**Background**

Workshops and pump houses start three-phase cage motors from a push button or a control circuit some distance away. Panel builders need an electromagnetic motor starter contactor: three main poles, and one auxiliary contact that keeps the coil fed after the start button is released. It sits inside a closed cabinet, so it needs no touch protection of its own. The maker builds low-voltage switchgear. It cannot mould plastic around metal inserts, and it has no brazing station.

**Goals**

- Switch motors up to 11 kW: 25 A at 380 V, 50 Hz, with 150 A at the start.
- Auxiliary contact, open at rest, to carry 10 A.
- Close on a 220 V, 50 Hz control supply from 85% to 110% of its voltage. Drop out when the supply fails, and stay out.
- Coil and main contacts can be changed with a screwdriver.
- Comes off its rail with a screwdriver, at a pull of 20 N or less.
- 100,000 a year.

**Constraints**

- At most 60 mm along the rail, 95 mm along the current and 105 mm out from the panel; at most 550 g.
- Mounts on an IEC 60715 rail, 35 x 7.5 mm with 1 mm lips, or on two M4 screws.
- Main terminals: M4 screws, one or two wires of 1.5 to 6 mm². Coil and auxiliary: M3.5 screws, 0.75 to 2.5 mm².
- 6 kV impulse between phases; cabinet air up to 40 °C.
- A 3 kA fault behind a 40 A fuse must not endanger anyone. The contacts may weld and be replaced.
- Takes the existing add-on contact block on top. Its claws grip, 18 to 25 mm either side of the middle, a dovetail 24 mm wide at the root, 27 mm at the top and 3 mm high. Its driver needs a T-slot, 4.4 mm wide at the mouth and 6.6 mm inside, that moves 4 to 6 mm with the contacts.
- Takes the overload relay's hook at the front end: 4 mm wide, 2.5 mm thick, 6 mm deep.

## Design

## What the motor and the supply ask for

The main path carries 25 A all day and makes 150 A. The magnet must beat every spring at 85% voltage (187 V), while the iron must not saturate at 110%. Losing the supply must open the contacts, so nothing may latch and no remanence may hold the magnet. x runs along the rail, y along the current, z out from the panel.

## Stacking magnet and contacts

| Choice | Option | Result |
|---|---|---|
| Arrangement | **Contacts above the magnet, on one sliding carrier** | 53 x 85 x 91 mm |
| | Magnet beside the contacts | 53 + 40 for the coil flange = 93 mm wide; limit 60 |
| | Magnet behind the contacts | 57 core + 63 over the strips = 120 mm long; limit 95 |
| Break | **Two gaps of 3.3 mm in series** | 5 mm stroke, no moving leads |
| | One gap of 6.6 mm | 8.3 mm stroke, beyond the block's 6 mm; a flexible lead on each pole |
| Magnet | **AC, laminated** | Draws a large current only while open |
| | DC coil of the same size at 3 W | 0.12 A x 3,300 turns over two 5 mm gaps gives 0.05 T and 0.5 N; the return springs need 6 N |
| Stack | **16 mm** | 490 g in all |
| | 22 mm, for more pull | The iron alone adds 6/16 of 209 g: 568 g; limit 550 |
| Rail catch | **Sliding latch with a coil spring** | Strain stays in the spring |
| | Arm moulded on the base | 17 mm long, 2 mm thick, bent 2 mm: 1.5 x 2 x 2 / 17² = 2% strain, too much for repeated use in glass-filled polyamide |

The width follows from the terminals. An M4 screw with a 6 mm² wire on either side needs a 10.8 mm bay, which leaves 3.3 mm beside the shank. Three such bays, one of 8.2 mm and three 2.4 mm walls take 47.8 mm. The side walls bring that to 53 mm.

The case splits below the contacts. Two screws free the upper half, and the coil lifts out.

## Five millimetres of stroke

The bridges land after 3.3 mm. The carrier goes on for 1.7 mm, so the contact springs alone press the tips, and this overtravel takes up wear.

- Main contact spring: 1.75 N/mm, compressed 3.0 mm at touch and 4.7 mm when closed, so 5.2 N and 8.2 N a bridge.
- Two return springs: 0.46 N/mm each, compressed 6.5 mm at rest and 11.5 mm when closed, so 6 N and 10.7 N together.
- All springs when closed: 10.7 + 3 x 8.2 + 2.6 = 38 N. At touch they take 26 N.

## Enough pull at 187 V

The middle pole is 14 x 16 mm, 224 mm². With 3,300 turns the peak flux density is 220 / (4.44 x 50 x 3,300 x 224e-6) = 1.34 T, and 1.47 T at 110%. The outer poles and yokes are 8 mm wide, a little over half the middle pole, so they run lower, except at the rivet holes and the short slots for the shading rings. At a leg's rivet hole 5.4 mm is left, so 1.47 x 7 / 5.4 = 1.9 T at 110%: saturated, but for what the steel rivet carries. The current this costs the coil has to be worked out, or the legs widened.

At 85% I estimate 11 N open against 6 N, 31 N at touch against 26 N, and 85 N closed against 38 N. These pulls are still to be tested.

The outer poles meet, and the middle one is ground 0.2 mm low. That gap stops remanence from holding the armature. Copper shading rings on the outer poles delay part of the flux, so the pull does not pass through zero. The core stands on rubber cushions, squeezed 0.5 mm, which soften the blow.

## Current path and arc

The fixed strips are brass, 8.6 x 1.5 mm at the tongue: 12.9 mm², 1.9 A/mm². The copper bridge is 6 x 1.5 mm: 9 mm², 2.8 A/mm². Round its half-sheared spring peg about 7.5 mm² remains, 3.3 A/mm².

Each main pole has its own chamber, with 3 mm of wall to the next, slotted at the middle for the carrier's web. A steel plate 3.3 mm beyond the bridge's end draws the arc off the tips, and gas leaves by a slit into the terminal bay. The carrier's hollow pistons form the chamber floors. They still stand 0.5 mm inside at full stroke, so the phases stay apart below too.

## Holding the rail

Fixed hooks take one lip with 20° wedges, and the sliding latch takes the other with a flat catch. A wedge on the latch too would leave no play, but with 2.14 x 4.2 = 9 N of spring behind it, a straight pull of 9 / tan 20° = 25 N, friction aside, would start to push it back. A contactor torn off its rail hangs live on its wires. The catch reaches 1.6 mm under the lip, 1.1 mm of it flat, and no straight pull drives it back. Its tip starts 0.3 mm lower and leads up to the flat. As the lip pushes past, the latch rises 0.2 mm in its track and tilts, which lifts the tip by up to 0.27 mm. A tip as high as the flat, at 3.9 mm, would then stop on the edge of the lip, whose underside is at 4 mm. From 3.6 mm it rises to 3.87 mm and slips under. A pull at the hooks shifts the rail 0.15 mm at most, to the wall of the recess.

On the rail the latch stands 0.4 mm out. Its step pushes the lip's edge with 2.14 x 3.4 = 7.3 N, which draws the other lip against the base by the hooks' wedges. At the latch 0.1 mm stays free under the lip, and the latch has 0.2 mm in its track: 0.3 mm of play. Pulled 2.5 mm, it clears the lip by 0.5 mm at 11.8 N.

## Pieces and how they are made

At 100,000 a year, moulds and progressive dies suit nearly everything.

| Piece | Material | Process | What it asks of the shape |
|---|---|---|---|
| Base | PA6-GF30 V0 | Injection moulding, no slides | Floor windows over hooks and latch ledges |
| Housing | PA6-GF30 V0 | Injection moulding, two slides and pins | Bays open at the ends, rooms open below |
| Bobbin | PA6-GF30 V0 | Injection moulding, side slides | Winding room opens sideways |
| Carrier | PBT-GF30 V0 | Injection moulding, parted through the windows, side pins | Windows run straight through |
| Rail latch | PA6-GF30 V0 | Injection moulding | No undercuts |
| Core, armature | M400-50A | 0.5 mm sheets stamped, riveted, ground | Stock on the poles |
| Fixed contacts, coil terminals | Brass C260, tinned | Stamped, tapped in the die | Formed collar for the thread |
| Bridges | Copper; brass for the auxiliary; nickelled | Stamped | Half-sheared peg |
| Arc plates | DC01, nickelled | Stamped | Barbs in the outline |
| Retainer | Spring steel | Stamped | Flat, no bends |
| Shading rings | Copper | Stamped, staked in | Dovetail in the pole |
| Winding | 0.19 mm enamelled copper, polyester tape | Wound on the bobbin | Rounded former |
| Cushions, label | NBR; polyester film | Cut on steel-rule dies | Even sheet |
| Springs | Spring steel | Coiled cold | Closed ends |

Without inserts or brazing, the strips are pushed into grooves and barbed, and the contact tips are riveted.

**Bought:** silver-tin-oxide rivets for the main poles and silver ones for the auxiliary, stack rivets, terminal screws with captive washers and clamps, and two 2.9 x 16 housing screws.

## Order of assembly

1. Rivet the tips into strips and bridges.
2. Fit latch, latch spring, cushions and the ringed core in the base.
3. Press the terminals into the bobbin, wind, tape, solder and drive the terminal screws. Lower it over the core and place the return springs.
4. Turn the bridges into the carrier windows, add their springs, and hang the armature on its retainer.
5. Press the arc plates into the housing and slide the carrier in from below. Push in the strips and drive their screws, whose ends lock them.
6. Close the halves with two screws, stick on the label, and test pick-up and insulation.

## Check against the brief

- **Size:** met. 53 x 85 x 91 mm; 93.5 mm from the panel on the rail. The limits are 60, 95 and 105 mm.
- **Mass:** met, 490 g of 550 g.
- **25 A, 150 A making, 40 °C air:** temperature rise of poles and coil, making and breaking to be tested.
- **Auxiliary, 10 A:** to be tested for heating; its tips are rated 10 A or more.
- **Closing from 85% to 110%:** to be tested. The margin is thinnest when open and at contact touch, about 5 N at each, and the add-on block's springs must come out of it.
- **Drop-out:** 38 N of springs and the 0.2 mm gap open it; to be tested. It stays out because the auxiliary opens too.
- **6 kV between phases:** to be tested. Strip to strip round a terminal rib is 5.6 + 1.6 + 5.6 = 13 mm; bridge to bridge through the web's slot is about 11 mm. The coil has only 3.2 mm of air to the core, which is unearthed and out of reach.
- **3 kA fault:** to be tested. The contacts may lift and weld, as the brief allows.
- **Wires:** met for solid ones, 2.8 and 1.8 mm thick at most; 3.3 mm beside the main shanks and 2.2 mm beside the small ones. Stranded ones can fill that space, so their fit is to be tried.
- **Mounting:** met on a 35 mm rail, with a 35.3 mm recess. A rail at its upper limit, 35.3 mm, leaves nothing for the moulding's tolerance, so the recess must be widened. The 4.8 mm slots take M4 screws but lie under the terminals, so the driver has to come in aslant; that access is to be tested.
- **Rail release:** the spring takes 11.8 N; friction is to be measured. No straight pull drives the flat catch back, but the pull that latch and hooks can bear is to be tested. Where cables tug, use the screws. The 0.3 mm of play at the latch is to be tested against the magnet's blows.
- **Add-on block and relay hook:** met. The dovetail is 24 to 27 mm wide and 3 mm high, as asked. The T-slot moves 5 mm, within 4 to 6 mm, and the pocket is 4.6 x 3.3 x 6.8 mm for a hook of 4 x 2.5 x 6 mm.
- **Service:** met for the coil, which two screws release once the wires are off. The strips pull out once their screws are removed, and the carrier then brings the bridges out; the pull on the strips' barbs is to be tested.
- **Volume:** the processes suit it, but 100,000 a year isn't shown until cycle times for moulding, winding and assembly are worked out.

design.py (build123d, millimetres) builds the pieces and their assembly, and ends with product, the parts list, where each made piece names the folder of its shop programs. Its other words: bodies: what moves as one, the first standing still; joins: how the copies of a body hold; joints: a tree, each at 0 in the pose drawn; after: joints that move first; stops: copies that meet at the end of a range; followers: pushed along until they touch; springs: their two ends; order: each copy with the way it comes from, and how far; show: about six seconds of the product at work; along: threaded on before the wire is fixed; in_place: wound, tied or threaded where it sits; yearly: how many are made in a year; spec: the ratings, loads, sizes and flows of such a product; turn: leaves its place by turning; tools: tool points with their payload; harnesses: wires and cables with their ends, holds and runs, cut to length. Part 1 of 2:

FILE: design.py
"""Three-pole AC contactor, 25 A, with one auxiliary contact and a 220 V coil. x runs along the rail, y along the current."""
from math import cos, radians, tan

from build123d import *


DRAFT, WALL, PLAY, TIGHT, EDGE_R = 0.5, 2, 0.2, 0.08, 0.6
BITE, TOOTH, TOOTH_R = 0.2, 1.8, 0.3  # barbs of the metal pieces that are pressed into mouldings
SLOPE = tan(radians(DRAFT))
BOTH = (1, -1)
OUT = 45  # beyond every piece
CUT = Mode.SUBTRACT
UP, DOWN = (Align.CENTER, Align.CENTER, Align.MIN), (Align.CENTER, Align.CENTER, Align.MAX)

# Frame shared by base and housing; sizes across are from the middle. The back is the front turned half round
SIDE, BODY, NOSE_X, NOSE_Y = 26.5, 19.5, 13.5, 35
SEAM, NOSE_SEAM = 38.5, 44
ROOM_Y = 18.1
LUG_X, LUG_Y, LUG_Z = 2.5, 42.5, (34.5, 51)
LUG_CORE = (9.3, 11.8, 36, 40.8)
CASE_SCREW, CASE_PILOT, CASE_HOLE = (6.2, 39), 2.3, 3.2
TONGUE_X, TONGUE_Z = (0, 11), 39.5
WINDOW_Y, WINDOW_Z, TAB_Y, TAB_Z = 5.5, 53, 7.7, 35.5

# Base; the rail seat is for the IEC 60715 hat rail 35 x 7.5
RAIL_Y, RAIL_Z, HOOK_Y, HOOK_Z, HOOK_X = 17.65, 5, 16.1, 3.8, (15.5, 23)
WEDGE, HOOK_FLAT = tan(radians(20)), 0.85  # the hooks wedge their lip against the floor
FLOOR = RAIL_Z + WALL
FOOT_Y, FOOT_Z, FOOT_SCREW, FOOT_SLOT, SCOOP_D = 30, 9.5, (20.7, 24), 4.8, 9.8  # slots for M4
FLUTE_Y, FLUTE_Z, FLUTE_DEPTH = (10, 15.3), 29, 1.8
PANEL_X, PANEL_DEPTH = 11.5, 0.8
POCKET_X, POCKET_Y, POCKET_Z, POCKET_WALL = (-0.5, 6.5), 38.5, (24, 32), 1.2
NEST_Y, NEST_Z, NEST_RIB, SOLE_X = (4, 18), 15, 1.5, 10.3

# Rail latch
LATCH_X, LATCH_Z, LATCH_TRAVEL = 8.2, (0.7, 4.8), 2.5
CATCH_Y, CATCH_Z, BELLY_Z = 15.5, (3.4, 3.6), 0.2
CATCH_FLAT, PUSH_Y = (16, 3.9), 17.1  # the tip leads up to a flat catch; a step pushes the lip's edge
LOOP_Y, LOOP_BAR, LOOP_X, SHOULDER_Y = 37.7, 2, 4.3, 32
RUNNER_X, RUNNER_Z, FORK_X, POST_X = 6.5, 2, 1.2, 0.8
BARB, BARB_Y = 0.8, (24.5, 26.5)
LATCH_SPRING_Y, LATCH_SPRING_Z, POST_PEG, CRADLE_Y, CRADLE_Z = (19.5, 30), 3, 1.5, 22, 1.5

# Housing
PITCH, MID_POLE, AUX_X = 13.2, -4.6, 20.5
POLES = [MID_POLE + i * PITCH for i in (-1, 0, 1)]
BAY, AUX_BAY, AUX_BACK = 10.8, 8.2, 17
CHAMBER, CHAMBER_Y, SKIRT_Y, SKIRT_Z, CUP_WALL = 10.2, 17.9, 6.7, 78, 1
LEFT_IN, RIGHT_IN = POLES[0] - BAY / 2, AUX_X + AUX_BAY / 2
RIB_Y, RIB_R, AUX_WALL_Y = 37.3, 0.35, 29.5
STOP_Z, CEILING, BAY_Z, BED_Z, RIB_Z, DECK_Z, TOP_Z, HEAD_Z = 58.5, 60.5, 62.5, 63.6, 82, 83.5, 86.5, 91
SHELF_Y, AUX_SHELF_Y, APRON_Z = 30.5, 26, 54.5
GROOVE, FLARE_Y, FLARE_Z = 0.4, 32, 70
VENT_Z, VENT_RIM = (76.5, 79), 1.2
BRACE_Y, BRACE_Z, WING_Z = 24.3, 47.7, (57, 64)
PLATFORM_X, PLATFORM_Y, DOVETAIL_Y = 17, 16.5, (12, 13.5)
SOCKET, SOCKET_AT = 4.4, (22.4, 9)
GUIDE_X, GUIDE_Y, WEB_SLOT = 24.2, 5.4, 2
DIMPLE, DIMPLE_DEPTH, DIMPLES = (1.4, 2.4), 0.2, ((-8, 77.5), (8, 77.5), (0, 66))
TRACK_X, TRACK_LIP, TRACK_Z, TAG_X, TAG_DEPTH = 8.7, 1.6, 88.2, 11, 1.2
TAG_RIM, TAG_Y, PRONG_X, PRONG = 1, 7, 5.7, (3.5, 2.5)

# Magnet
STROKE, GAP, REMANENCE_GAP = 5, 3.3, 0.2  # the outer poles meet; the remanence gap is at the middle one
STACK, YOKE, MID_LEG, LEG_Y, POLE_Z = 16, 8, 7, (20.5, 28.5), 30
CUSHION, CUSHION_Y, CUSHION_Z, SQUEEZE = (12, 3.5, 3), 11, 6.2, 0.5
CORE_Z, PLATE_Z = CUSHION_Z + CUSHION[2] - SQUEEZE, STOP_Z - WALL
ARMATURE_Z = PLATE_Z - PLAY / 2  # the armature rocks on its retainer, and so seats flat
RING_Y, RING_RIM, RING_T, RING_Z = LEG_Y[0] + 2.7, 1.5, 1.2, POLE_Z - 1.6
RING_MOUTH, RING_ROOT, RING_STAKED = 1.7, 2.1, 0.9
RING = (STACK + PLAY, LEG_Y[1] - RING_Y + (PLAY - RING_RIM) / 2)
RIVET_D, RIVET_PLAY, RIVET_Y, POLE_RIVET = 2.5, 0.1, sum(LEG_Y) / 2, 5.5
CORE_RIVETS = [(0, CORE_Z + YOKE / 2), *[(s * RIVET_Y, z) for z in (CORE_Z + YOKE / 2, POLE_Z - POLE_RIVET) for s in BOTH]]
ARMATURE_RIVETS = [(0, ARMATURE_Z - 8.5), *[(s * RIVET_Y, z) for z in (ARMATURE_Z - YOKE / 2, POLE_Z + STROKE + POLE_RIVET) for s in BOTH]]
RETAINER, RETAINER_Z, RETAINER_SLOT = (21.6, 5, 0.8), 52.7, (5.2, 1)
RETAINER_HEAD, RETAINER_BARB, RETAINER_SLIT, RETAINER_R = 6.6, 0.5, (16, 2), 0.1

# Coil
FLANGE_X, FLANGE_Y, FLANGE_T, TUBE, TUBE_R, BUILD, WRAP_T = 20, 17.6, 1.5, (20.6, 18.6), 1.2, 8, 0.3
FOOT_FLANGE_X, BIB_X, BIB_Y, ARMATURE_PLAY = 19, 10.5, 20, 1
COIL_Z, FLANGE_Z = CORE_Z + YOKE + FLANGE_T, SEAM + WALL
ARM_X, ARM_WALL, HOLDER_Y, HOLDER_Z, BROW_Y = (13.8, 24.3), 1.2, (33.5, 36), 48.5, 38.5
COIL_SCREW, COIL_TILT = (19, 28.8, 46.3), 20
COIL_STRIP, COIL_STRIP_Y, COIL_NOSE, COIL_TAG = 8, (-4.9, 4.2), (2.2, -6.8), (1.2, 7)
ENTRY_Z, ENTRY_RECESS, MULLION, BACKSTOP_Y = (41.6, 47.5), 0.6, 2, (22.8, 24.3)
LEAD_X, LEAD_Y, LEAD_SLOT, LEAD_LENGTHS, CHANNEL = 15, 7, (2.4, 5.5, 12), (10, 10), 5.4
LEAD_GROOVE = (1.6, 1)

# Contacts
STRIP_Z, STRIP_T, TIP_Y = 65.5, 1.5, 10.4
STRIP_TOP = STRIP_Z + STRIP_T
# Bimetal contact rivets: head diameter and height, radius of the dome, shank, and the sheet that they grip
TIP = dict(d=6, h=1.5, dome=15, shank=3, grip=STRIP_T)
AUX_TIP = dict(d=4, h=1.2, dome=8, shank=2, grip=STRIP_T)
AUX_BRIDGE_TIP = dict(AUX_TIP, h=1, grip=1)
TAIL_D, TAIL_H = 1.5, 0.2  # the closing head, in shanks
MAIN = dict(bay=BAY, back=BODY, shelf=SHELF_Y, end=31.5, tongue=8.5, screw_y=26, thread=4, pitch=0.7, collar=1.5, cup_z=58.9,
            chamber=CHAMBER, reach=CHAMBER_Y, tip=TIP, sill=STRIP_TOP + 2 * TIP["h"] + GAP,
            bridge=6, bridge_t=TIP["grip"], peg=3.7, peg_h=0.8, clamp=(9.8, 8.8), clamp_t=1, wing=1.5, drop=0.55)
AUX = dict(bay=AUX_BAY, back=AUX_BACK, shelf=AUX_SHELF_Y, end=26, tongue=5.2, screw_y=21.5, thread=3.5, pitch=0.6, collar=1.4, cup_z=60.4,
           chamber=7.4, reach=15.2, tip=AUX_TIP, sill=STRIP_TOP + AUX_TIP["h"] + AUX_BRIDGE_TIP["h"] + GAP,
           bridge=4.2, bridge_t=AUX_BRIDGE_TIP["grip"], peg=2.7, peg_h=0.55, clamp=(7.4, 6.6), clamp_t=0.8, wing=1.1, drop=0.4)
WAYS = [(x, MAIN) for x in POLES] + [(AUX_X, AUX)]
EAR, EAR_Y, EAR_R, BRIDGE_PLAY = 0.7, (5.2, 6.7), 0.3, 0.3
ARC_T, ARC_WIDTH, ARC_Y, ARC_Z, ARC_RIB = 1, 9.9, 17.7, 76, 1.1

# Carrier
TOWER_Y, TOWER_Z, ROOF_Z, WEB_Y, TOWER_PLAY, CARRIER_X = 5, 86.5, 81.5, 1.5, 0.45, 23.8
PLATE_X, PLATE_Y, SHOE_Z, PISTON_Z, PISTON_PLAY, CARRIER_WALL = 22, CHAMBER_Y - PLAY, 50, 64, 0.25, 1.5
SHOE_WINDOW = (7.4, RETAINER_Z - 0.5, RETAINER_Z + 1.5)  # lets the retainer in
CHEEK_X, CHEEK_Y, CHEEK_Z, RETURN_X = 9.7, 6, 50.5, 15
ROOF_PEG_H, CAP_SLOT = 0.8, (82.8, 84.3)  # the slot lengthens the creepage from a live spring to the top
CLAW_X, CLAW_Z = (2.2, 3.3), 89.5

LABEL, LABEL_AT = (24, 39, 0.1), (21, 60)  # rating label, left blank

# Springs: wire, outside diameter, active coils, free length, fitted length
SPRINGS = {"return": (0.5, 7, 5, 22.5, PLATE_Z - FLANGE_Z),
           "main": (0.5, 5, 4, 9.7, ROOF_Z - MAIN["sill"] - MAIN["bridge_t"]),
           "aux": (0.35, 3.8, 6, 10.5, ROOF_Z - AUX["sill"] - AUX["bridge_t"]),
           "latch": (0.5, 3.6, 10, 13.5, LATCH_SPRING_Y[1] - LATCH_SPRING_Y[0])}
RETURN_PEG, RETURN_PEG_H, PEG_TAPER = 5.8, 2.5, 15

# Screws: thread, length, head diameter, head height
MAIN_SCREW = (MAIN["thread"], 10, 8, 3.1)  # head of ISO 7045
SMALL_SCREW = (AUX["thread"], 8, 6, 2.4)  # head of ISO 1207
TAPPING_SCREW = (2.9, 16, 5.5, 2.4)  # ISO 7049

# Lock washers of the terminal screws, pressed flat: bore, outside diameter, thickness. With the clamp plate they are
# captive on the screw's neck, above the rolled thread, and rise with it
MAIN_WASHER, SMALL_WASHER = (3.5, 7, 0.9), (3.1, 6, 0.8)


def rect(u0, u1, v0, v1):
    return [(u0, v0), (u1, v0), (u1, v1), (u0, v1)]


def about(u, width, v0, v1):
    return rect(u - width / 2, u + width / 2, v0, v1)


def flip(points, su, sv):
    return [(su * u, sv * v, *r) for u, v, *r in points]


def mirrored(points, middle=0):
    """A whole outline from its right half."""
    return [(middle + u, v, *r) for u, v, *r in points + flip(points, -1, 1)[::-1]]


def pad(outline, start, end, mode=Mode.ADD, on=Plane.XY, r=0, draft=DRAFT):
    """Sketches a list of corners (u, v[, radius]), or a circle (u, v, d), at start and extrudes to end, narrowing by the draft."""
    plane = on.offset(start)
    with BuildSketch(plane) as sketch:
        if isinstance(outline, tuple):
            with Locations(outline[:2]):
                Circle(outline[2] / 2)
        else:
            Polygon(*[corner[:2] for corner in outline], align=None)
            if r:
                fillet(sketch.vertices(), r)
            for u, v, radius in (corner for corner in outline if len(corner) == 3):
                fillet(sketch.vertices().sort_by_distance((u, v))[0], radius)
    way = plane.z_dir * (end - start)
    solid = Solid.extrude(sketch.sketch.face(), way)
    if draft:
        sides = [f for f in solid.faces() if abs(f.normal_at().dot(plane.z_dir)) < 0.5]
        solid = solid.draft(sides, Plane(plane.origin, z_dir=way), draft)
    add(solid, mode=mode)


def across(outline, half, mode=Mode.ADD):
    """An outline in x and z, drafted both ways from the parting at y = 0."""
    for s in BOTH:
        pad(outline, 0, s * half, mode, Plane.XZ, draft=-DRAFT if mode == CUT else DRAFT)


def tooth(edge, start):
    """A barb on an edge: the ramp goes in first, the steep flank holds."""
    return [(edge, start), (edge + BITE, start + TOOTH - BITE), (edge, start + TOOTH)]


def tongue(play=0):
    """Outline of the tongues that locate the housing in the base."""
    x0, x1 = TONGUE_X[0] - play, TONGUE_X[1] + play
    return [(x0, NOSE_SEAM), (x0 + 0.8, TONGUE_Z - play), (x1 - 0.8, TONGUE_Z - play), (x1, NOSE_SEAM)]


def lug():
    """Outline of the lugs by which base and housing are screwed together."""
    return [(LUG_X, NOSE_Y - 1.5), (NOSE_X, NOSE_Y - 1.5), (NOSE_X, LUG_Y, 1), (LUG_X, LUG_Y, 1)]


def hook():
    """Section of the fixed rail hooks."""
    knee, root = HOOK_Y + HOOK_FLAT, RAIL_Y + 1
    return [(root, 0), (RAIL_Y, 0), (HOOK_Y, HOOK_Z - 1.8), (HOOK_Y, HOOK_Z - 0.3), (HOOK_Y + 0.4, HOOK_Z), (knee, HOOK_Z), (root, HOOK_Z + (root - knee) * WEDGE)]


def base_hollow():
    """All that is open upward in the base: magnet room, corners over the feet, and windows over hooks, lips and peg."""
    x, y, flute = SIDE - WALL, ROOM_Y, FLUTE_Y[0] - WALL
    quarter = [(x, flute), (x - 1.2, flute + 1.2), (x - 1.2, y), (NOSE_X - WALL, y), (NOSE_X - WALL, NOSE_Y - WALL)]
    corner = [(NOSE_X, BODY + 1), (FOOT_SCREW[0], BODY + 1), (FOOT_SCREW[0], BODY), (OUT, BODY), (OUT, OUT), (NOSE_X, OUT)]
    seat = about(0, CUSHION[0] + 2 * PLAY, *(CUSHION_Y - s * (CUSHION[1] / 2 + PLAY) for s in BOTH))  # of a cushion
    with BuildPart() as hollow:
        pad(mirrored(flip(quarter, 1, -1)[::-1] + quarter), NOSE_SEAM, FLOOR, r=1)
        for s in BOTH:
            pad(flip(rect(NOSE_X, OUT, -OUT, OUT), s, s), NOSE_SEAM, SEAM)
            pad(flip(seat, s, s), FLOOR, CUSHION_Z, r=1)
            pad(flip(corner, s, s), NOSE_SEAM, FOOT_Z)
            pad(flip(rect(NOSE_X, OUT, BODY, OUT), s, -s), NOSE_SEAM, FOOT_Z)
            pad((s * FOOT_SCREW[0], s * FOOT_SCREW[1], SCOOP_D), NOSE_SEAM, FOOT_Z)  # room for the screw head
            pad(flip(rect(FLANGE_X, OUT, -TAB_Y - PLAY, TAB_Y + PLAY), s, s), NOSE_SEAM, TAB_Z - PLAY)
            pad(flip(tongue(PLAY / 2), s, 1), s * (NOSE_Y - 2 * WALL), s * (NOSE_Y + WALL), on=Plane.XZ, draft=0)
            pad(flip(rect(*HOOK_X, HOOK_Y - 0.5, RAIL_Y), s, 1), HOOK_Z, SEAM, draft=-DRAFT)
            for near, far in ((RAIL_Y, BARB_Y[0] - PLAY), (BARB_Y[1] + LATCH_TRAVEL, SHOULDER_Y)):
                pad(flip(rect(RUNNER_X, LATCH_X + PLAY, near - PLAY, far + PLAY), s, -1), RUNNER_Z, FLOOR, draft=-DRAFT)
        pad(about(0, 2 * (POST_X + PLAY), -LATCH_SPRING_Y[1], POST_PEG + PLAY - LATCH_SPRING_Y[1]), LATCH_SPRING_Z + POST_X, FLOOR, draft=-DRAFT)
        pad(hook(), -SIDE, SIDE, CUT, Plane.YZ, draft=0)
    return hollow.part


def make_base():
    x, y = FOOT_SCREW
    end = [(SIDE, FOOT_Y), (x - FOOT_SLOT / 2, FOOT_Y), (NOSE_X, NOSE_Y), (-NOSE_X, NOSE_Y), (-NOSE_X, FOOT_Y), (-SIDE, FOOT_Y)]
    with BuildPart() as base:
        pad(end + flip(end, -1, -1), NOSE_SEAM, 0, r=1)
        pad(rect(-OUT, OUT, -RAIL_Y, RAIL_Y), RAIL_Z, 0, CUT, draft=-DRAFT)
        for s in BOTH:
            pad(flip(rect(-PANEL_X, SIDE, NOSE_Y - PANEL_DEPTH, OUT), s, s), 0, LUG_Z[0], CUT)
            pad(flip(lug(), s, s), NOSE_SEAM, LUG_Z[0])
            pad(flip(about(x, FOOT_SLOT, y - FOOT_SLOT / 2, NOSE_Y), s, s), 0, NOSE_SEAM, CUT, r=FOOT_SLOT / 2 - 0.1)
            pad(hook(), s * HOOK_X[0], s * HOOK_X[1], on=Plane.YZ, draft=0)
            for t in BOTH:
                pad(flip(rect(SIDE - FLUTE_DEPTH, OUT, *FLUTE_Y), s, t), 0, FLUTE_Z, CUT)
                reach = x - FOOT_SLOT / 2 - WALL if s == t else SIDE - WALL
                foot = rect(NOSE_X, reach, BODY + 0.5, FOOT_Y - WALL)  # cored from below
                pad(flip(foot, s, t), 0, FOOT_Z - WALL, CUT)
                pad(flip(foot[1:3] + [(NOSE_X - 1.5, FOOT_Y - WALL), (NOSE_X - 1.5, NOSE_Y - 2.5), (SOLE_X, NOSE_Y - 2.5), (SOLE_X, BODY + 0.5)], s, t), 0, RAIL_Z, CUT)
        pad(about(0, 2 * (SOLE_X - WALL), BODY + 0.5, SHOULDER_Y), 0, RAIL_Z, CUT)
        # latch track: neck, mouth, notches for the barbs, the spring's post with its peg and skirt
        pad(about(0, 2 * (RUNNER_X + PLAY), -OUT, 0), 0, RAIL_Z, CUT)
        pad(about(0, 2 * (LATCH_X + PLAY), -OUT, -SHOULDER_Y), 0, RAIL_Z, CUT)
        pad(about(0, 2 * (LATCH_X + BARB + PLAY), -BARB_Y[1] - LATCH_TRAVEL, PLAY - BARB_Y[0]), 0, RAIL_Z, CUT)
        pad(rect(-POST_X, POST_X, PANEL_DEPTH - NOSE_Y, -LATCH_SPRING_Y[1]), RAIL_Z, LATCH_Z[0])
        pad(rect(-POST_X, POST_X, -SHOULDER_Y, POST_PEG - LATCH_SPRING_Y[1]), LATCH_SPRING_Z + POST_X, LATCH_SPRING_Z - POST_X)
        pad(about(0, 2 * (LOOP_X - BARB), PANEL_DEPTH - NOSE_Y, -SHOULDER_Y), RAIL_Z, HOOK_Z + PLAY)
        # pocket for the hook of an overload relay
        pad(rect(*POCKET_X, -POCKET_Y, 1 - NOSE_Y), POCKET_Z[1], POCKET_Z[0])
        pad(rect(POCKET_X[0] + POCKET_WALL, POCKET_X[1] - POCKET_WALL, POCKET_WALL - POCKET_Y, 1 - NOSE_Y), POCKET_Z[1], POCKET_Z[0] + POCKET_WALL, CUT)
        pad(rect(*POCKET_X, -OUT, 1 - NOSE_Y), POCKET_Z[1], NOSE_SEAM, CUT, draft=-DRAFT)
        add(base_hollow(), mode=CUT)
        for s in BOTH:
            pad(flip(rect(*LUG_CORE), s, s), NOSE_SEAM, LUG_Z[0] + WALL, CUT)
            pad((s * CASE_SCREW[0], s * CASE_SCREW[1], CASE_PILOT), LUG_Z[0], NOSE_SEAM, CUT, draft=-DRAFT)
            # nest of the core
            for t in BOTH:
                pad(flip(rect(STACK / 2 + PLAY, STACK / 2 + PLAY + NEST_RIB, *NEST_Y), s, t), FLOOR, NEST_Z)
                pad(flip(about(STACK / 4, NEST_RIB, LEG_Y[1] + PLAY, NOSE_Y - WALL), s, t), FLOOR, NEST_Z)
    return base.part


def housing_room():
    """Magnet room, arc chambers and carrier guide. Skirts under the roof lap the towers over the whole stroke"""
    with BuildPart() as room:
        pad(about(0, 2 * (SIDE - WALL), -ROOM_Y, ROOM_Y), SEAM, STOP_Z, r=1)
        pad(about(0, 2 * (NOSE_X - WALL), WALL - NOSE_Y, NOSE_Y - WALL), SEAM, STOP_Z)
        for x, way in WAYS:
            pad(about(x, way["chamber"], -way["reach"], way["reach"]), STOP_Z, SKIRT_Z)
            pad(about(x, way["chamber"], -GUIDE_Y, GUIDE_Y), STOP_Z, TOP_Z)
        for s in BOTH:
            pad(flip(about(0, 2 * (NOSE_X - WALL), BODY, NOSE_Y - WALL), s, s), SEAM, CEILING)
            for x, way in WAYS:
                pad(flip(about(x, way["chamber"], SKIRT_Y, way["reach"]), 1, s), STOP_Z, RIB_Z)
            for x in POLES[1:]:
                pad(flip(about(x, CHAMBER, SKIRT_Y, PLATFORM_Y - WALL), 1, s), STOP_Z, TOP_Z - WALL)
        pad(about(MID_POLE, CHAMBER, WALL - PLATFORM_Y, -TAG_X), STOP_Z, TRACK_Z)
        pad(rect(-GUIDE_X, POLES[0], -GUIDE_Y, GUIDE_Y), STOP_Z, TOP_Z)
        pad(rect(POLES[0], AUX_X, -WEB_SLOT, WEB_SLOT), STOP_Z, TOP_Z)
    return room.part


def housing_underside():
    """What is cut away under the two ends of the housing."""
    brace = [(BODY, SEAM), (BODY + 0.1, BRACE_Z), (BRACE_Y, BRACE_Z), (NOSE_Y, STOP_Z), (OUT, STOP_Z), (OUT, SEAM)]
    with BuildPart() as under:
        for s in BOTH:
            pad(flip(rect(NOSE_X, RIGHT_IN, BODY, OUT), s, -s), SEAM, CEILING)  # over a coil terminal
            pad(flip(rect(FLANGE_X, OUT, HOLDER_Y[0] - PLAY, OUT), s, -s), SEAM, LUG_Z[1] + PLAY)
            pad(flip(rect(NOSE_X, RIGHT_IN if s > 0 else -LEFT_IN, BODY, OUT), s, s), SEAM, CEILING)  # over a slotted foot
            pad(flip(brace, s, 1), s * FLANGE_X, s * OUT, on=Plane.YZ, draft=0)
            pad(flip(rect(-FLANGE_X, FLANGE_X, NOSE_Y, OUT), s, s), SEAM, STOP_Z)
            pad(flip(rect(-RIGHT_IN, FLANGE_X + PLAY, FLANGE_Y, OUT), s, s), SEAM, NOSE_SEAM)
            pad(flip(rect(FLANGE_X, OUT, -WINDOW_Y, WINDOW_Y), s, s), TAB_Z, WINDOW_Z)
            pad(flip(rect(LEFT_IN, -NOSE_X, SHELF_Y, OUT), 1, s), SEAM, BED_Z)
            pad(flip(about(AUX_X, AUX_BAY, AUX_SHELF_Y, OUT), 1, s), SEAM, BED_Z)
    return under.part


def make_housing():
    deck_x = SIDE - (DECK_Z - SEAM) * SLOPE
    with BuildPart() as housing:
        pad(rect(-SIDE, SIDE, -RIB_Y, RIB_Y), SEAM, DECK_Z, r=1)
        # seat of an add-on block: platform with dovetails and sockets, two tracks, and the tag frame
        pad(mirrored([(DOVETAIL_Y[0], DECK_Z), (DOVETAIL_Y[1], TOP_Z - 0.8), (DOVETAIL_Y[1], TOP_Z)]), -deck_x, deck_x, on=Plane.YZ, draft=0)
        pad(rect(-PLATFORM_X, PLATFORM_X, -PLATFORM_Y, PLATFORM_Y), DECK_Z, TOP_Z)
        pad(about(MID_POLE, 2 * TRACK_X, -PLATFORM_Y, -GUIDE_Y), DECK_Z, HEAD_Z)
        pad(about(MID_POLE, 2 * TAG_X, TRACK_Z, HEAD_Z), GUIDE_Y + 1, PLATFORM_Y - 0.3, on=Plane.XZ, r=EDGE_R, draft=0)
        pad(about(MID_POLE, 2 * (TRACK_X - TAG_RIM), -BODY, -TAG_Y), HEAD_Z, HEAD_Z - TAG_DEPTH, CUT)
        pad(about(MID_POLE, TRACK_X - TAG_RIM, -TAG_Y - 1.5, 0.5 - TAG_Y), HEAD_Z - TAG_DEPTH, HEAD_Z)
        for s in BOTH:
            pad(about(MID_POLE + s * PRONG_X, PRONG[0], -TAG_Y - PRONG[1], -TAG_Y), HEAD_Z, TOP_Z, CUT)  # for the tag's prongs
            pad(rect(MID_POLE + s * CHAMBER / 2, MID_POLE + s * TRACK_X, GUIDE_Y, PLATFORM_Y), DECK_Z, HEAD_Z)
            pad(about(MID_POLE + s * TRACK_X, 2 * TRACK_LIP, TOP_Z, TRACK_Z), -PLATFORM_Y, -GUIDE_Y - WALL, CUT, Plane.XZ, draft=0)
            for t in BOTH:
                pad(flip(about(SOCKET_AT[0], SOCKET, SOCKET_AT[1] - SOCKET / 2, SOCKET_AT[1] + SOCKET / 2), s, t), TOP_Z, DECK_Z, CUT)
        # terminal bays, each with a bed and grooves for its strip, a channel for the collar, a port for the contact and a vent for arc gas
        for s in BOTH:
            pad(flip(rect(POLES[0], AUX_X, BODY, OUT), 1, s), DECK_Z, RIB_Z, CUT, draft=0)
            for x, way in WAYS:
                bay, back, tip, port = way["bay"], way["back"], way["tip"], way["reach"] - 1
                pad(about(x, bay, STRIP_Z + 0.5, TOP_Z), s * RIB_Y, s * back, CUT, Plane.XZ)
                pad(about(x, way["thread"] + STRIP_T + 3 * PLAY, BED_Z, STRIP_TOP), s * RIB_Y, s * back, CUT, Plane.XZ)
                pad(about(x, bay, BAY_Z, TOP_Z), s * RIB_Y, s * (way["shelf"] - 1), CUT, Plane.XZ)
                groove = [(back, STRIP_Z), (RIB_Y, STRIP_Z), (RIB_Y, FLARE_Z), (FLARE_Y, STRIP_TOP), (back, STRIP_TOP)]
                pad(flip(groove, s, 1), x - bay / 2 - GROOVE, x + bay / 2 + GROOVE, CUT, Plane.YZ, draft=0)  # grips, so no draft
                pad(about(x, way["tongue"], STRIP_Z, STRIP_TOP), s * back, s * port, CUT, Plane.XZ, draft=0)
                pad(about(x, tip["d"] + 2 * PLAY, STRIP_Z, STRIP_TOP + tip["h"] + PLAY), s * back, s * port, CUT, Plane.XZ, draft=0)
                pad(about(x, TAIL_D * tip["shank"] + 2 * PLAY, STRIP_Z - TAIL_H * tip["shank"] - PLAY, STRIP_Z), s * back, s * port, CUT, Plane.XZ, draft=0)
            for x in POLES:
                pad(about(x, CHAMBER - 2 * VENT_RIM, *VENT_Z), s * BODY, s * (BODY - 3), CUT, Plane.XZ)
                pad(about(x, BAY + GROOVE, APRON_Z, BAY_Z + PLAY), s * RIB_Y, s * (NOSE_Y + (STOP_Z - SEAM) * SLOPE), CUT, Plane.XZ)
            pad(about(GUIDE_X, WALL, *VENT_Z), s * RIB_Y, s * AUX_BACK, CUT, Plane.XZ)
        # the right wall is shorter, and sweeps out over coil terminal A2
        pad([(-AUX_WALL_Y, DECK_Z), (-AUX_WALL_Y - 0.2, WING_Z[1]), (-RIB_Y, WING_Z[0]), (-RIB_Y, DECK_Z)], AUX_X, SIDE, CUT, Plane.YZ, draft=0)
        pad(rect(AUX_X, OUT, AUX_WALL_Y, OUT), DECK_Z, SEAM, CUT)
        rib_ends = housing.edges().filter_by_position(Axis.Z, FLARE_Z + 1, DECK_Z).filter_by_position(Axis.X, POLES[0], AUX_X)
        fillet([edge for edge in rib_ends if abs(edge.center().Y) > NOSE_Y], RIB_R)
        add(housing_room(), mode=CUT)
        for s in BOTH:
            pad(flip(rect(1 - SIDE, LEFT_IN, WINDOW_Y, TAB_Y), 1, s), STOP_Z, SEAM)  # cheeks of the window
            for x in [pole + t * CHAMBER / 2 for pole in POLES for t in BOTH]:  # blind slots for the arc plates: a rib in front, a stop above
                face = ARC_Y - ARC_T - PLAY / 2
                pad(flip(about(x, 2 * ARC_RIB, face - ARC_RIB, face), 1, s), STRIP_TOP + 0.5, RIB_Z, draft=-DRAFT)
                pad(flip(about(x, 2 * ARC_RIB, face, ROOM_Y), 1, s), ARC_Z, RIB_Z, draft=-DRAFT)
        for y, z in DIMPLES:
            pad(about(y, DIMPLE[0], z, z + DIMPLE[1]), -SIDE, (z - SEAM) * SLOPE + DIMPLE_DEPTH - SIDE, CUT, Plane.YZ, r=EDGE_R, draft=0)
        for inner, outer in ((LEFT_IN - 0.2, -SIDE), (SIDE - WALL, SIDE)):
            pad(rect(inner, outer, 0.2 - TAB_Y, TAB_Y - 0.2), SEAM, TAB_Z)
        add(housing_underside(), mode=CUT)
        pad(rect(LEFT_IN - 1, 1 - NOSE_X, -SHELF_Y - (CEILING - SEAM) * SLOPE, 1.5 - SHELF_Y), CEILING, APRON_Z)  # apron under terminal 2
        for s in BOTH:
            pad(flip(lug(), s, s), LUG_Z[1], NOSE_SEAM)
            pad(flip(rect(*LUG_CORE), s, s), NOSE_SEAM, LUG_Z[1] - WALL, CUT)
            pad((s * CASE_SCREW[0], s * CASE_SCREW[1], CASE_HOLE), LUG_Z[1], NOSE_SEAM, CUT, draft=-DRAFT)
            pad(flip(tongue(), s, 1), s * (NOSE_Y - WALL), s * NOSE_Y, on=Plane.XZ, draft=0)
            for x, way in WAYS:  # the screw's end stands in a closed cup, and so locks its strip in
                bore = way["thread"] + 2 * PLAY
                pad((x, s * way["screw_y"], bore + 2 * CUP_WALL), CEILING, way["cup_z"] - CUP_WALL)
                pad((x, s * way["screw_y"], bore), STRIP_Z, way["cup_z"], CUT)
    return housing.part


def make_carrier():
    with BuildPart() as carrier:
        across(rect(-PLATE_X, PLATE_X, PLATE_Z, STOP_Z), PLATE_Y)
        across(rect(POLES[0], AUX_X, STOP_Z - 1, TOWER_Z - 1), WEB_Y)
        for x, way in WAYS:
            top = HEAD_Z if x == MID_POLE else TOWER_Z
            across(about(x, way["chamber"] - 2 * TOWER_PLAY, STOP_Z - 1, top), TOWER_Y)
        across(rect(-CARRIER_X, POLES[0], STOP_Z - 1, TOWER_Z), TOWER_Y)
        tops = carrier.edges().filter_by(Axis.X).filter_by_position(Axis.Z, TOWER_Z - PLAY, TOWER_Z)
        chamfer([edge for edge in tops if abs(edge.center().Y) > WEB_Y], EDGE_R)  # leads the towers between the skirts at assembly
        # head: gussets, and a T-slot that drives an add-on block
        across(mirrored([(PITCH - CHAMBER / 2, TOWER_Z - 2), (PITCH / 2, CLAW_Z - 0.5), (CHAMBER / 2 - TOWER_PLAY, HEAD_Z)], MID_POLE), WEB_Y)
        across(mirrored([(CLAW_X[1], TOWER_Z), (CLAW_X[1], CLAW_Z - 1), (CLAW_X[0], CLAW_Z + 0.5), (CLAW_X[0], HEAD_Z + 1)], MID_POLE), TOWER_Y, CUT)
        for x, way in WAYS:
            piston = way["chamber"] - 2 * PISTON_PLAY  # hollow; it stays in its chamber as the floor, and keeps the phases apart
            across(about(x, piston, PLATE_Z, PISTON_Z), way["reach"] - 2 * PLAY)
            across(about(x, way["bridge"] + BRIDGE_PLAY, way["sill"], ROOF_Z), TOWER_Y, CUT)
            pad((x, 0, way["peg"]), ROOF_Z + 0.5, ROOF_Z - ROOF_PEG_H)
            for s in BOTH:
                pad(about(x, piston - 2 * CARRIER_WALL, STOP_Z, PISTON_Z - CARRIER_WALL), s * way["reach"], s * WALL / 2, CUT, Plane.XZ)
                for low, high in ((PISTON_Z + 0.5, way["sill"] - WALL), CAP_SLOT):
                    pad(about(x, way["bridge"], low, high), s * TOWER_Y, s * WALL / 2, CUT, Plane.XZ)
        for s in BOTH:
            for x, way in (WAYS[0], WAYS[-1]):  # the end towers are sunk beside a middle rib
                pad(about(x, way["bridge"], TOWER_Z - 0.8, HEAD_Z), s * TOWER_Y, s * WALL / 2, CUT, Plane.XZ)
            across(flip(rect(STACK / 2 + PLAY, CHEEK_X, CHEEK_Z, STOP_Z - 1), s, 1), CHEEK_Y)
            across(flip(rect(PLATE_X - CARRIER_WALL, PLATE_X, SHOE_Z, STOP_Z - 1), s, 1), PLATE_Y)  # shoes guide the heavy end on the room's walls
            pad(about(0, *SHOE_WINDOW), s * PLATE_X, s * (PLATE_X - WALL), CUT, Plane.YZ, draft=0)
            pad((s * RETURN_X, 0, RETURN_PEG), PLATE_Z + PLAY, PLATE_Z - RETURN_PEG_H, draft=PEG_TAPER)
        pad(about(0, RETAINER_SLOT[0], RETAINER_Z, RETAINER_Z + RETAINER_SLOT[1]), -CHEEK_X - 1, CHEEK_X + 1, CUT, Plane.YZ, draft=0)
    return carrier.part


def seat_z(y):
    """Height of a coil terminal's underside at y from the middle."""
    return COIL_SCREW[2] - STRIP_T / cos(radians(COIL_TILT)) - (y - COIL_SCREW[1]) * tan(radians(COIL_TILT))


def make_bobbin():
    x, (inner, face), root = COIL_SCREW[0], HOLDER_Y, BODY + 0.5
    rise = STRIP_T / cos(radians(COIL_TILT))
    with BuildPart() as arm:  # terminal holder at the front, rim and blind stub at the back
        for s in BOTH:
            pad(flip(rect(ARM_X[0], FLANGE_X, FLANGE_Y, root), 1, s), SEAM, FLANGE_Z, draft=0)
        pad(rect(*ARM_X, -face, -FLANGE_Y), SEAM, NOSE_SEAM)
        pad(rect(*ARM_X, -face, -BACKSTOP_Y[0]), SEAM, HOLDER_Z)
        pad(rect(x, SIDE, -face, -inner), SEAM, HOLDER_Z)
        pad(rect(ARM_X[1] - 1, SIDE, -face, -inner), SEAM, LUG_Z[1])
        brow = [(0.5 - face, HOLDER_Z), (-BROW_Y, HOLDER_Z, EDGE_R), (-BROW_Y, LUG_Z[1], EDGE_R), (0.5 - face, LUG_Z[1])]
        pad(brow, ARM_X[0] + 0.1, SIDE - 0.1, on=Plane.YZ, draft=0)
        pad(rect(ARM_X[0], SIDE, SEAM, FLANGE_Z), face - 0.5, face + 1, on=Plane.XZ, draft=0)
        pad(rect(ARM_X[0], ARM_X[0] + ARM_WALL, SEAM, HOLDER_Z + 1), face - 0.5, BROW_Y, on=Plane.XZ, draft=0)
        pad(about(x, COIL_STRIP, -inner, -BACKSTOP_Y[1]), seat_z(inner), HOLDER_Z, CUT, draft=-DRAFT)
        seat = [(-inner, seat_z(inner)), (-BACKSTOP_Y[0] - 1, seat_z(BACKSTOP_Y[0] + 1)), (-BACKSTOP_Y[0] - 1, FLANGE_Z), (-inner, FLANGE_Z)]
        pad(seat, ARM_X[0] + 0.5, ARM_X[1] - 0.5, on=Plane.YZ, draft=0)
        pad(about(x, CHANNEL, 1 - inner, 1 - FLANGE_Y), SEAM + ARM_WALL, HOLDER_Z, CUT, draft=-DRAFT)  # channel for the lead and the screw's end
        # window: a wire goes in on either side of the mullion, which holds the terminal's nose down
        pad(about(x, COIL_STRIP, *ENTRY_Z), face, face - ENTRY_RECESS, CUT, Plane.XZ, draft=0)
        pad(about(x, 2 * (COIL_NOSE[0] + PLAY), ENTRY_Z[0], seat_z(inner) + rise), face, inner - WALL, CUT, Plane.XZ, draft=0)
        entry = [(-face, seat_z(face) + rise), (-inner, seat_z(inner) + rise), (-inner, ENTRY_Z[1]), (-face, ENTRY_Z[1])]
        for s in BOTH:
            pad(entry, x + s * MULLION / 2, x + s * COIL_STRIP / 2, CUT, Plane.YZ, draft=0)
        pad(rect(FLANGE_X - ARM_WALL, FLANGE_X, -LEAD_Y, BODY), FLANGE_Z, NOSE_SEAM)
        pad(rect(ARM_X[0], FLANGE_X, root - WALL, root), FLANGE_Z, NOSE_SEAM)
    with BuildPart() as bobbin:
        for s in BOTH:
            pad(about(0, TUBE[1], COIL_Z - 1, SEAM + 1), 0, s * TUBE[0] / 2, on=Plane.YZ)
        fillet([e for e in bobbin.edges().filter_by(Axis.Z) if abs(e.center().X) > 1], TUBE_R)
        # flanges; the bib of the lower one lengthens the creepage from the winding to the yoke
        for reach, half, s in ((FLANGE_X, FLANGE_Y, 1), (FOOT_FLANGE_X, FLANGE_Y, -1), (BIB_X, BIB_Y, -1)):
            flat, ridge = (FLANGE_Z, SEAM) if s > 0 else (COIL_Z - FLANGE_T, COIL_Z)
            rim = ridge + s * reach * SLOPE
            pad([(0, ridge), (reach, rim), (reach, flat), (-reach, flat), (-reach, rim)], -half, half, on=Plane.XZ, draft=0)
        with PolarLocations(0, 2):
            add(arm.part)
        pad(about(0, STACK + 0.4, -MID_LEG - 0.2, MID_LEG + 0.2), COIL_Z - FLANGE_T, FLANGE_Z, CUT, draft=-DRAFT)
        pad(about(0, STACK + 2 * ARMATURE_PLAY, -MID_LEG - ARMATURE_PLAY, MID_LEG + ARMATURE_PLAY), POLE_Z - WALL, FLANGE_Z, CUT, draft=-DRAFT)
        for s in BOTH:
            pad((s * RETURN_X, 0, RETURN_PEG), FLANGE_Z, FLANGE_Z + RETURN_PEG_H, draft=PEG_TAPER)
            pad(flip(about(LEAD_X, *LEAD_SLOT), s, -s), FLANGE_Z, SEAM, CUT, r=1)  # the lead comes up here
        groove = rect(-LEAD_Y - PLAY, LEAD_GROOVE[0] - LEAD_Y - PLAY, SEAM - 1, SEAM + LEAD_GROOVE[1])
        pad(groove, FLANGE_X, TUBE[0] / 2, CUT, Plane.YZ, draft=0)  # takes the start of the winding to the tube, clear of the layers
    return bobbin.part


def coil_ring(inside, outside):
    with BuildPart() as ring:
        with BuildSketch(Plane.XY.offset(COIL_Z)):
            for build, mode in ((outside, Mode.ADD), (inside, CUT)):
                RectangleRounded(TUBE[0] + 2 * build, TUBE[1] + 2 * build, TUBE_R + build, mode=mode)
        extrude(amount=SEAM - COIL_Z)
    return ring.part


def make_winding():
    return coil_ring(0, BUILD)


def make_coil_wrap():
    return coil_ring(BUILD, BUILD + WRAP_T)


def make_latch():
    """A fork that closes about its loop as the barbs go in; the spring, put in last, keeps it spread."""
    (low, high), parting, spring = LATCH_Z, RUNNER_Z + PLAY, SPRINGS["latch"][1]
    loop = [(LATCH_X - LOOP_BAR, -LOOP_Y, 1), (LATCH_X, LOOP_BAR - LOOP_Y, 1)]
    runner = [(LATCH_X, -BARB_Y[1]), (LATCH_X + BARB, -BARB_Y[1]), (LATCH_X + BARB, 0.4 - BARB_Y[1]), (LATCH_X, -BARB_Y[0]), (LATCH_X, -RAIL_Y - PLAY)]
    top, heel = high - PLAY, SHOULDER_Y + 1
    nose = [(-heel, BELLY_Z), (-RAIL_Y, BELLY_Z), *[(-CATCH_Y, z) for z in CATCH_Z], (-CATCH_FLAT[0], CATCH_FLAT[1]), (-PUSH_Y, CATCH_FLAT[1]), (-PUSH_Y, top), (-heel, top)]
    with BuildPart() as latch:
        pad(mirrored(loop + [(LATCH_X, -SHOULDER_Y)]), parting, low)
        pad(mirrored(loop + runner), parting, high)
        pad(nose, -RUNNER_X, RUNNER_X, on=Plane.YZ, draft=0)
        # the spring's trough narrows downward, and a cradle lies under its inner end
        for end, play, y in ((high, PLAY, LATCH_SPRING_Y[0]), (CRADLE_Z, -0.15, LATCH_SPRING_Y[0]), (BELLY_Z, -0.15, CRADLE_Y)):
            slot = [(LOOP_X, LOOP_BAR - LOOP_Y, EDGE_R), (LOOP_X, -SHOULDER_Y, EDGE_R), (spring / 2 + play, -SHOULDER_Y),
                    (spring / 2 + play, -y), (FORK_X, -y), (FORK_X, 0)]
            pad(mirrored(slot), parting, end, CUT, draft=-DRAFT)
        pad(rect(-LOOP_X, LOOP_X, -NOSE_Y, 0), high, HOOK_Z, CUT)
    return latch.part


def e_stack(back, pole, middle, rivets):
    """An E of sheets with its back, its outer poles and its middle pole at these heights."""
    yoke = back + (YOKE if pole > back else -YOKE)
    half = [(LEG_Y[1], back), (LEG_Y[1], pole), (LEG_Y[0], pole), (LEG_Y[0], yoke), (MID_LEG, yoke), (MID_LEG, middle)]
    with BuildPart() as stack:
        with BuildSketch(Plane.YZ):
            Polygon(*mirrored(half), align=None)
            with Locations(*rivets):
                Circle((RIVET_D + RIVET_PLAY) / 2, mode=CUT)
        extrude(amount=STACK / 2, both=True)
    return stack.part


def dovetail(y, z, height):
    """Section of a shading ring's slot, from its root up to this height."""
    top = RING_ROOT - (RING_ROOT - RING_MOUTH) * height / (POLE_Z - RING_Z)
    return mirrored([(RING_ROOT / 2, z), (top / 2, z + height)], y)


def make_core(stock=0):
    with BuildPart() as core:
        add(e_stack(CORE_Z, POLE_Z + stock, POLE_Z - REMANENCE_GAP + stock, CORE_RIVETS))
        for s in BOTH:
            pad(dovetail(s * RING_Y, RING_Z, POLE_Z + stock - RING_Z), -STACK, STACK, CUT, Plane.YZ, draft=0)
    return core.part


def make_armature(stock=0):
    with BuildPart() as armature:
        add(e_stack(ARMATURE_Z, POLE_Z + STROKE - stock, POLE_Z + STROKE - stock, ARMATURE_RIVETS))
        with Locations((0, 0, RETAINER_Z + RETAINER[2])):
            Box(STACK, *RETAINER_SLOT, align=DOWN, mode=CUT)
    return armature.part


def make_rivet():
    with BuildPart() as rivet:
        Cylinder(RIVET_D / 2, STACK, align=DOWN)
        for z, align in ((0, UP), (-STACK, DOWN)):
            with Locations((0, 0, z)):
                Cylinder(0.85 * RIVET_D, 0.6 * RIVET_D, align=align)
        rims = rivet.edges().filter_by(GeomType.CIRCLE).sort_by(Axis.Z)
        fillet([rims[0], rims[-1]], 0.5 * RIVET_D)
    return rivet.part


def plate(length, width, thickness, r):
    with BuildPart() as flat:
        with BuildSketch():
            RectangleRounded(length, width, r)
        extrude(amount=thickness)
    return flat.part


def make_shading_ring(staked=True):
    """The ring drops over the pole; a punch then spreads its inner bar into the dovetail."""
    length, width = RING
    bar = -(width + RING_RIM) / 2
    with BuildPart() as ring:
        add(plate(length + 2 * RING_RIM, width + 2 * RING_RIM, RING_T, 1))
        Box(length, width, RING_T, align=UP, mode=CUT)
        if staked:
            pad(about(bar, RING_ROOT, RING_STAKED, RING_T), -STACK / 2, STACK / 2, CUT, Plane.YZ, draft=0)
            pad(dovetail(bar, 0, RING_STAKED), -STACK / 2, STACK / 2, on=Plane.YZ, draft=0)
    return ring.part


def make_cushion():
    return plate(*CUSHION, 1)


def retainer_outline():
    """A head bears on one cheek of the carrier; two barbed legs spring out behind the other."""
    end, x, cheek = RETAINER[0] / 2, RETAINER[1] / 2, CHEEK_X + 0.15
    head, barb, slit = RETAINER_HEAD / 2, x + RETAINER_BARB, RETAINER_SLIT[1] / 2
    return mirrored([(head, end), (head, cheek), (x, cheek), (x, -cheek), (barb, -cheek), (barb, -cheek - PLAY), (x, -end),
                     (slit, -end), (slit, RETAINER_SLIT[0] - end)])


def make_retainer():
    with BuildPart() as retainer:
        pad(retainer_outline(), 0, RETAINER[2], r=RETAINER_R, draft=0)
    return retainer.part


def make_label():
    return plate(*LABEL, 1)


def strip_outline(way):
    """The wide end slides in the grooves; the barbs bite in the port, away from the walls between the phases."""
    wide, narrow, shoulder = way["bay"] / 2 + GROOVE - 0.05, (way["tongue"] + TIGHT) / 2, way["back"] + PLAY
    return mirrored([(narrow - PLAY, TIP_Y - way["tip"]["d"] / 2 - 0.5), *tooth(narrow, way["reach"] + 0.5 - TOOTH),
                     (narrow, shoulder), (wide, shoulder), (wide, way["end"])])


def coil_terminal_outline():
    """The nose lies under the holder's mullion; shoulders take a wire's pull and push; the lead is wrapped round the tag."""
    wide, (front, back) = (COIL_STRIP + TIGHT) / 2, COIL_STRIP_Y
    return mirrored([COIL_NOSE, (COIL_NOSE[0], front), (wide, front), *tooth(wide, back - TOOTH - 1), (wide, back), (COIL_TAG[0], back), COIL_TAG])


def tapped_strip(outline, y, way):
    with BuildPart() as strip:
        pad(outline, 0, STRIP_T, r=TOOTH_R, draft=0)
        with Locations((0, y)):
            Cylinder((way["thread"] + STRIP_T) / 2, way["collar"], align=DOWN)
            Hole(way["thread"] / 2)
    return strip.part


def tip_hole(way):
    return way["tip"]["shank"] + RIVET_PLAY


def make_fixed_contact(way=MAIN):
    with BuildPart() as contact:
        add(tapped_strip(strip_outline(way), way["screw_y"], way))
        with Locations((0, TIP_Y)):
            Hole(tip_hole(way) / 2)
    return contact.part


def make_aux_fixed_contact():
    return make_fixed_contact(AUX)


def make_coil_terminal():
    return tapped_strip(coil_terminal_outline(), 0, AUX)


def bridge_outline(way):
    """Four ears straddle the carrier's tower."""
    x = way["bridge"] / 2
    end = [(x, EAR_Y[0]), (x + EAR, EAR_Y[0]), (x + EAR, EAR_Y[1]), (x, EAR_Y[1] + EAR), (x, TIP_Y + x)]
    return mirrored(flip(end, 1, -1)[::-1] + end)


def make_bridge(way=MAIN):
    with BuildPart() as bridge:
        pad(bridge_outline(way), 0, way["bridge_t"], r=EAR_R, draft=0)
        Cylinder(way["peg"] / 2, way["bridge_t"] + way["peg_h"], align=UP)  # half-sheared peg that centres the spring
        Cylinder(way["peg"] / 2, way["peg_h"], align=UP, mode=CUT)
        with Locations((0, TIP_Y), (0, -TIP_Y)):
            Hole(tip_hole(way) / 2)
    return bridge.part


def make_tip(d, h, dome, shank, grip):
    """A contact rivet as set: its shank fills the hole and is headed over."""
    with BuildPart() as tip:
        Cylinder(d / 2, h, align=UP)
        with Locations((0, 0, h - dome)):
            Sphere(dome, mode=Mode.INTERSECT)
        Cylinder((shank + RIVET_PLAY) / 2, grip, align=DOWN)
        with Locations((0, 0, -grip)):
            Cylinder(TAIL_D * shank / 2, TAIL_H * shank, align=DOWN)
    return tip.part


def make_clamp(way, bore):
    """Turned-down wings keep the wires against the screw, two ribs bite them, and the ends lead them in."""
    (width, length), drop, top = way["clamp"], way["drop"], way["drop"] + way["clamp_t"]
    knee = width / 2 - way["wing"]
    with BuildPart() as clamp:
        add(plate(width, length, top, EDGE_R))
        pad(mirrored([(knee, drop), (width / 2, 0), (width / 2, top - drop), (knee, top)]), -length, length, Mode.INTERSECT, Plane.XZ, draft=0)
        for s in BOTH:
            pad(mirrored([(0.1, drop - BITE), (0.4, drop)], s * (bore / 2 + 0.6)), -knee, knee, on=Plane.YZ, draft=0)
        pad(mirrored([(length / 2 - 1, 0), (length / 2, drop + 0.3), (length / 2, top)]), -width, width, Mode.INTERSECT, Plane.YZ, draft=0)
        Hole(bore / 2)
    return clamp.part


def arc_plate_outline():
    """Two feet stand on the fixed contact, whose tip has passed between them."""
    x, height, notch = ARC_WIDTH / 2, ARC_Z - STRIP_TOP, TIP["d"] / 2 + PLAY
    return flip(mirrored([(x, 0), *tooth(x, 1), (x, height), (notch, height), (notch, height - TIP["h"] - PLAY)]), 1, -1)


def make_arc_plate():
    """Steel beyond each main break draws the arc off the fixed tip and cools it; the strip shuts it in its slot"""
    with BuildPart() as arc:
        pad(arc_plate_outline(), 0, ARC_T, r=TOOTH_R, draft=0)
    return arc.part


def make_spring(kind):
    wire, outer, _, _, fitted = SPRINGS[kind]
    with BuildPart() as spring:
        Cylinder(outer / 2, fitted, align=UP)
        Hole(outer / 2 - wire)
    return spring.part


def make_screw(d, length, head, height, cross=True, point=0.4):
    with BuildPart() as screw:
        Cylinder(head / 2, height, align=UP)
        fillet(screw.edges().sort_by(Axis.Z)[-1], 0.6 * height if cross else 0.3)
        Cylinder(d / 2, length, align=DOWN)
        chamfer(screw.edges().sort_by(Axis.Z)[0], point)
        if cross:
            for plane in (Plane.XZ, Plane.YZ):
                pad(mirrored([(0.15 * d, 0.3 * height), (0.55 * d, height)]), -0.45, 0.45, CUT, plane, draft=0)
        else:
            pad(about(0, 1, -head, head), height, height / 2, CUT, draft=0)
    return screw.part


def make_terminal_screw(way, sizes, washer, cross=True):
    bore, _, thickness = washer
    neck = thickness + way["clamp_t"] + 2 * PLAY
    with BuildPart() as screw:
        add(make_screw(*sizes, cross))
        Cylinder(way["thread"], neck, align=DOWN, mode=CUT)
        Cylinder((bore - PLAY) / 2, neck, align=DOWN)
    return screw.part


def make_washer(bore, outside, thickness):
    with BuildPart() as washer:
        Cylinder(outside / 2, thickness, align=UP)
        Hole(bore / 2)
        pad(about(0, 2 * PLAY, 0, outside), 0, thickness, CUT, draft=0)
    return washer.part


# Places
HALF_TURNS = (Rot(0, 0, 180), Rot(0, 0, 0))  # front, back
COIL_SEATS = [turn * Pos(-COIL_SCREW[0], *COIL_SCREW[1:]) * Rot(0, 0, 180) * Rot(COIL_TILT, 0, 0) for turn in HALF_TURNS]


def ends(xs, y, z):
    """The front and back place in each of these poles."""
    return [Pos(x, 0, z) * turn * Pos(0, y) for x in xs for turn in HALF_TURNS]

if __name__ == "__main__":
    strip, aux_strip, terminal = make_fixed_contact(), make_aux_fixed_contact(), make_coil_terminal()
    bridge, tip, aux_tip, aux_bridge_tip = make_bridge(), make_tip(**TIP), make_tip(**AUX_TIP), make_tip(**AUX_BRIDGE_TIP)
    ring, rivet, arc_plate, case_screw = make_shading_ring(), make_rivet(), make_arc_plate(), make_screw(*TAPPING_SCREW, point=1.1)
    clamp, small_clamp = make_clamp(MAIN, MAIN_WASHER[0]), make_clamp(AUX, SMALL_WASHER[0])
    main_screw, small_screw = make_terminal_screw(MAIN, MAIN_SCREW, MAIN_WASHER), make_terminal_screw(AUX, SMALL_SCREW, SMALL_WASHER, cross=False)
    main_seats, small_seats = ends(POLES, MAIN["screw_y"], STRIP_TOP), ends([AUX_X], AUX["screw_y"], STRIP_TOP) + COIL_SEATS
    clamp_top, small_clamp_top = MAIN["drop"] + MAIN["clamp_t"], AUX["drop"] + AUX["clamp_t"]
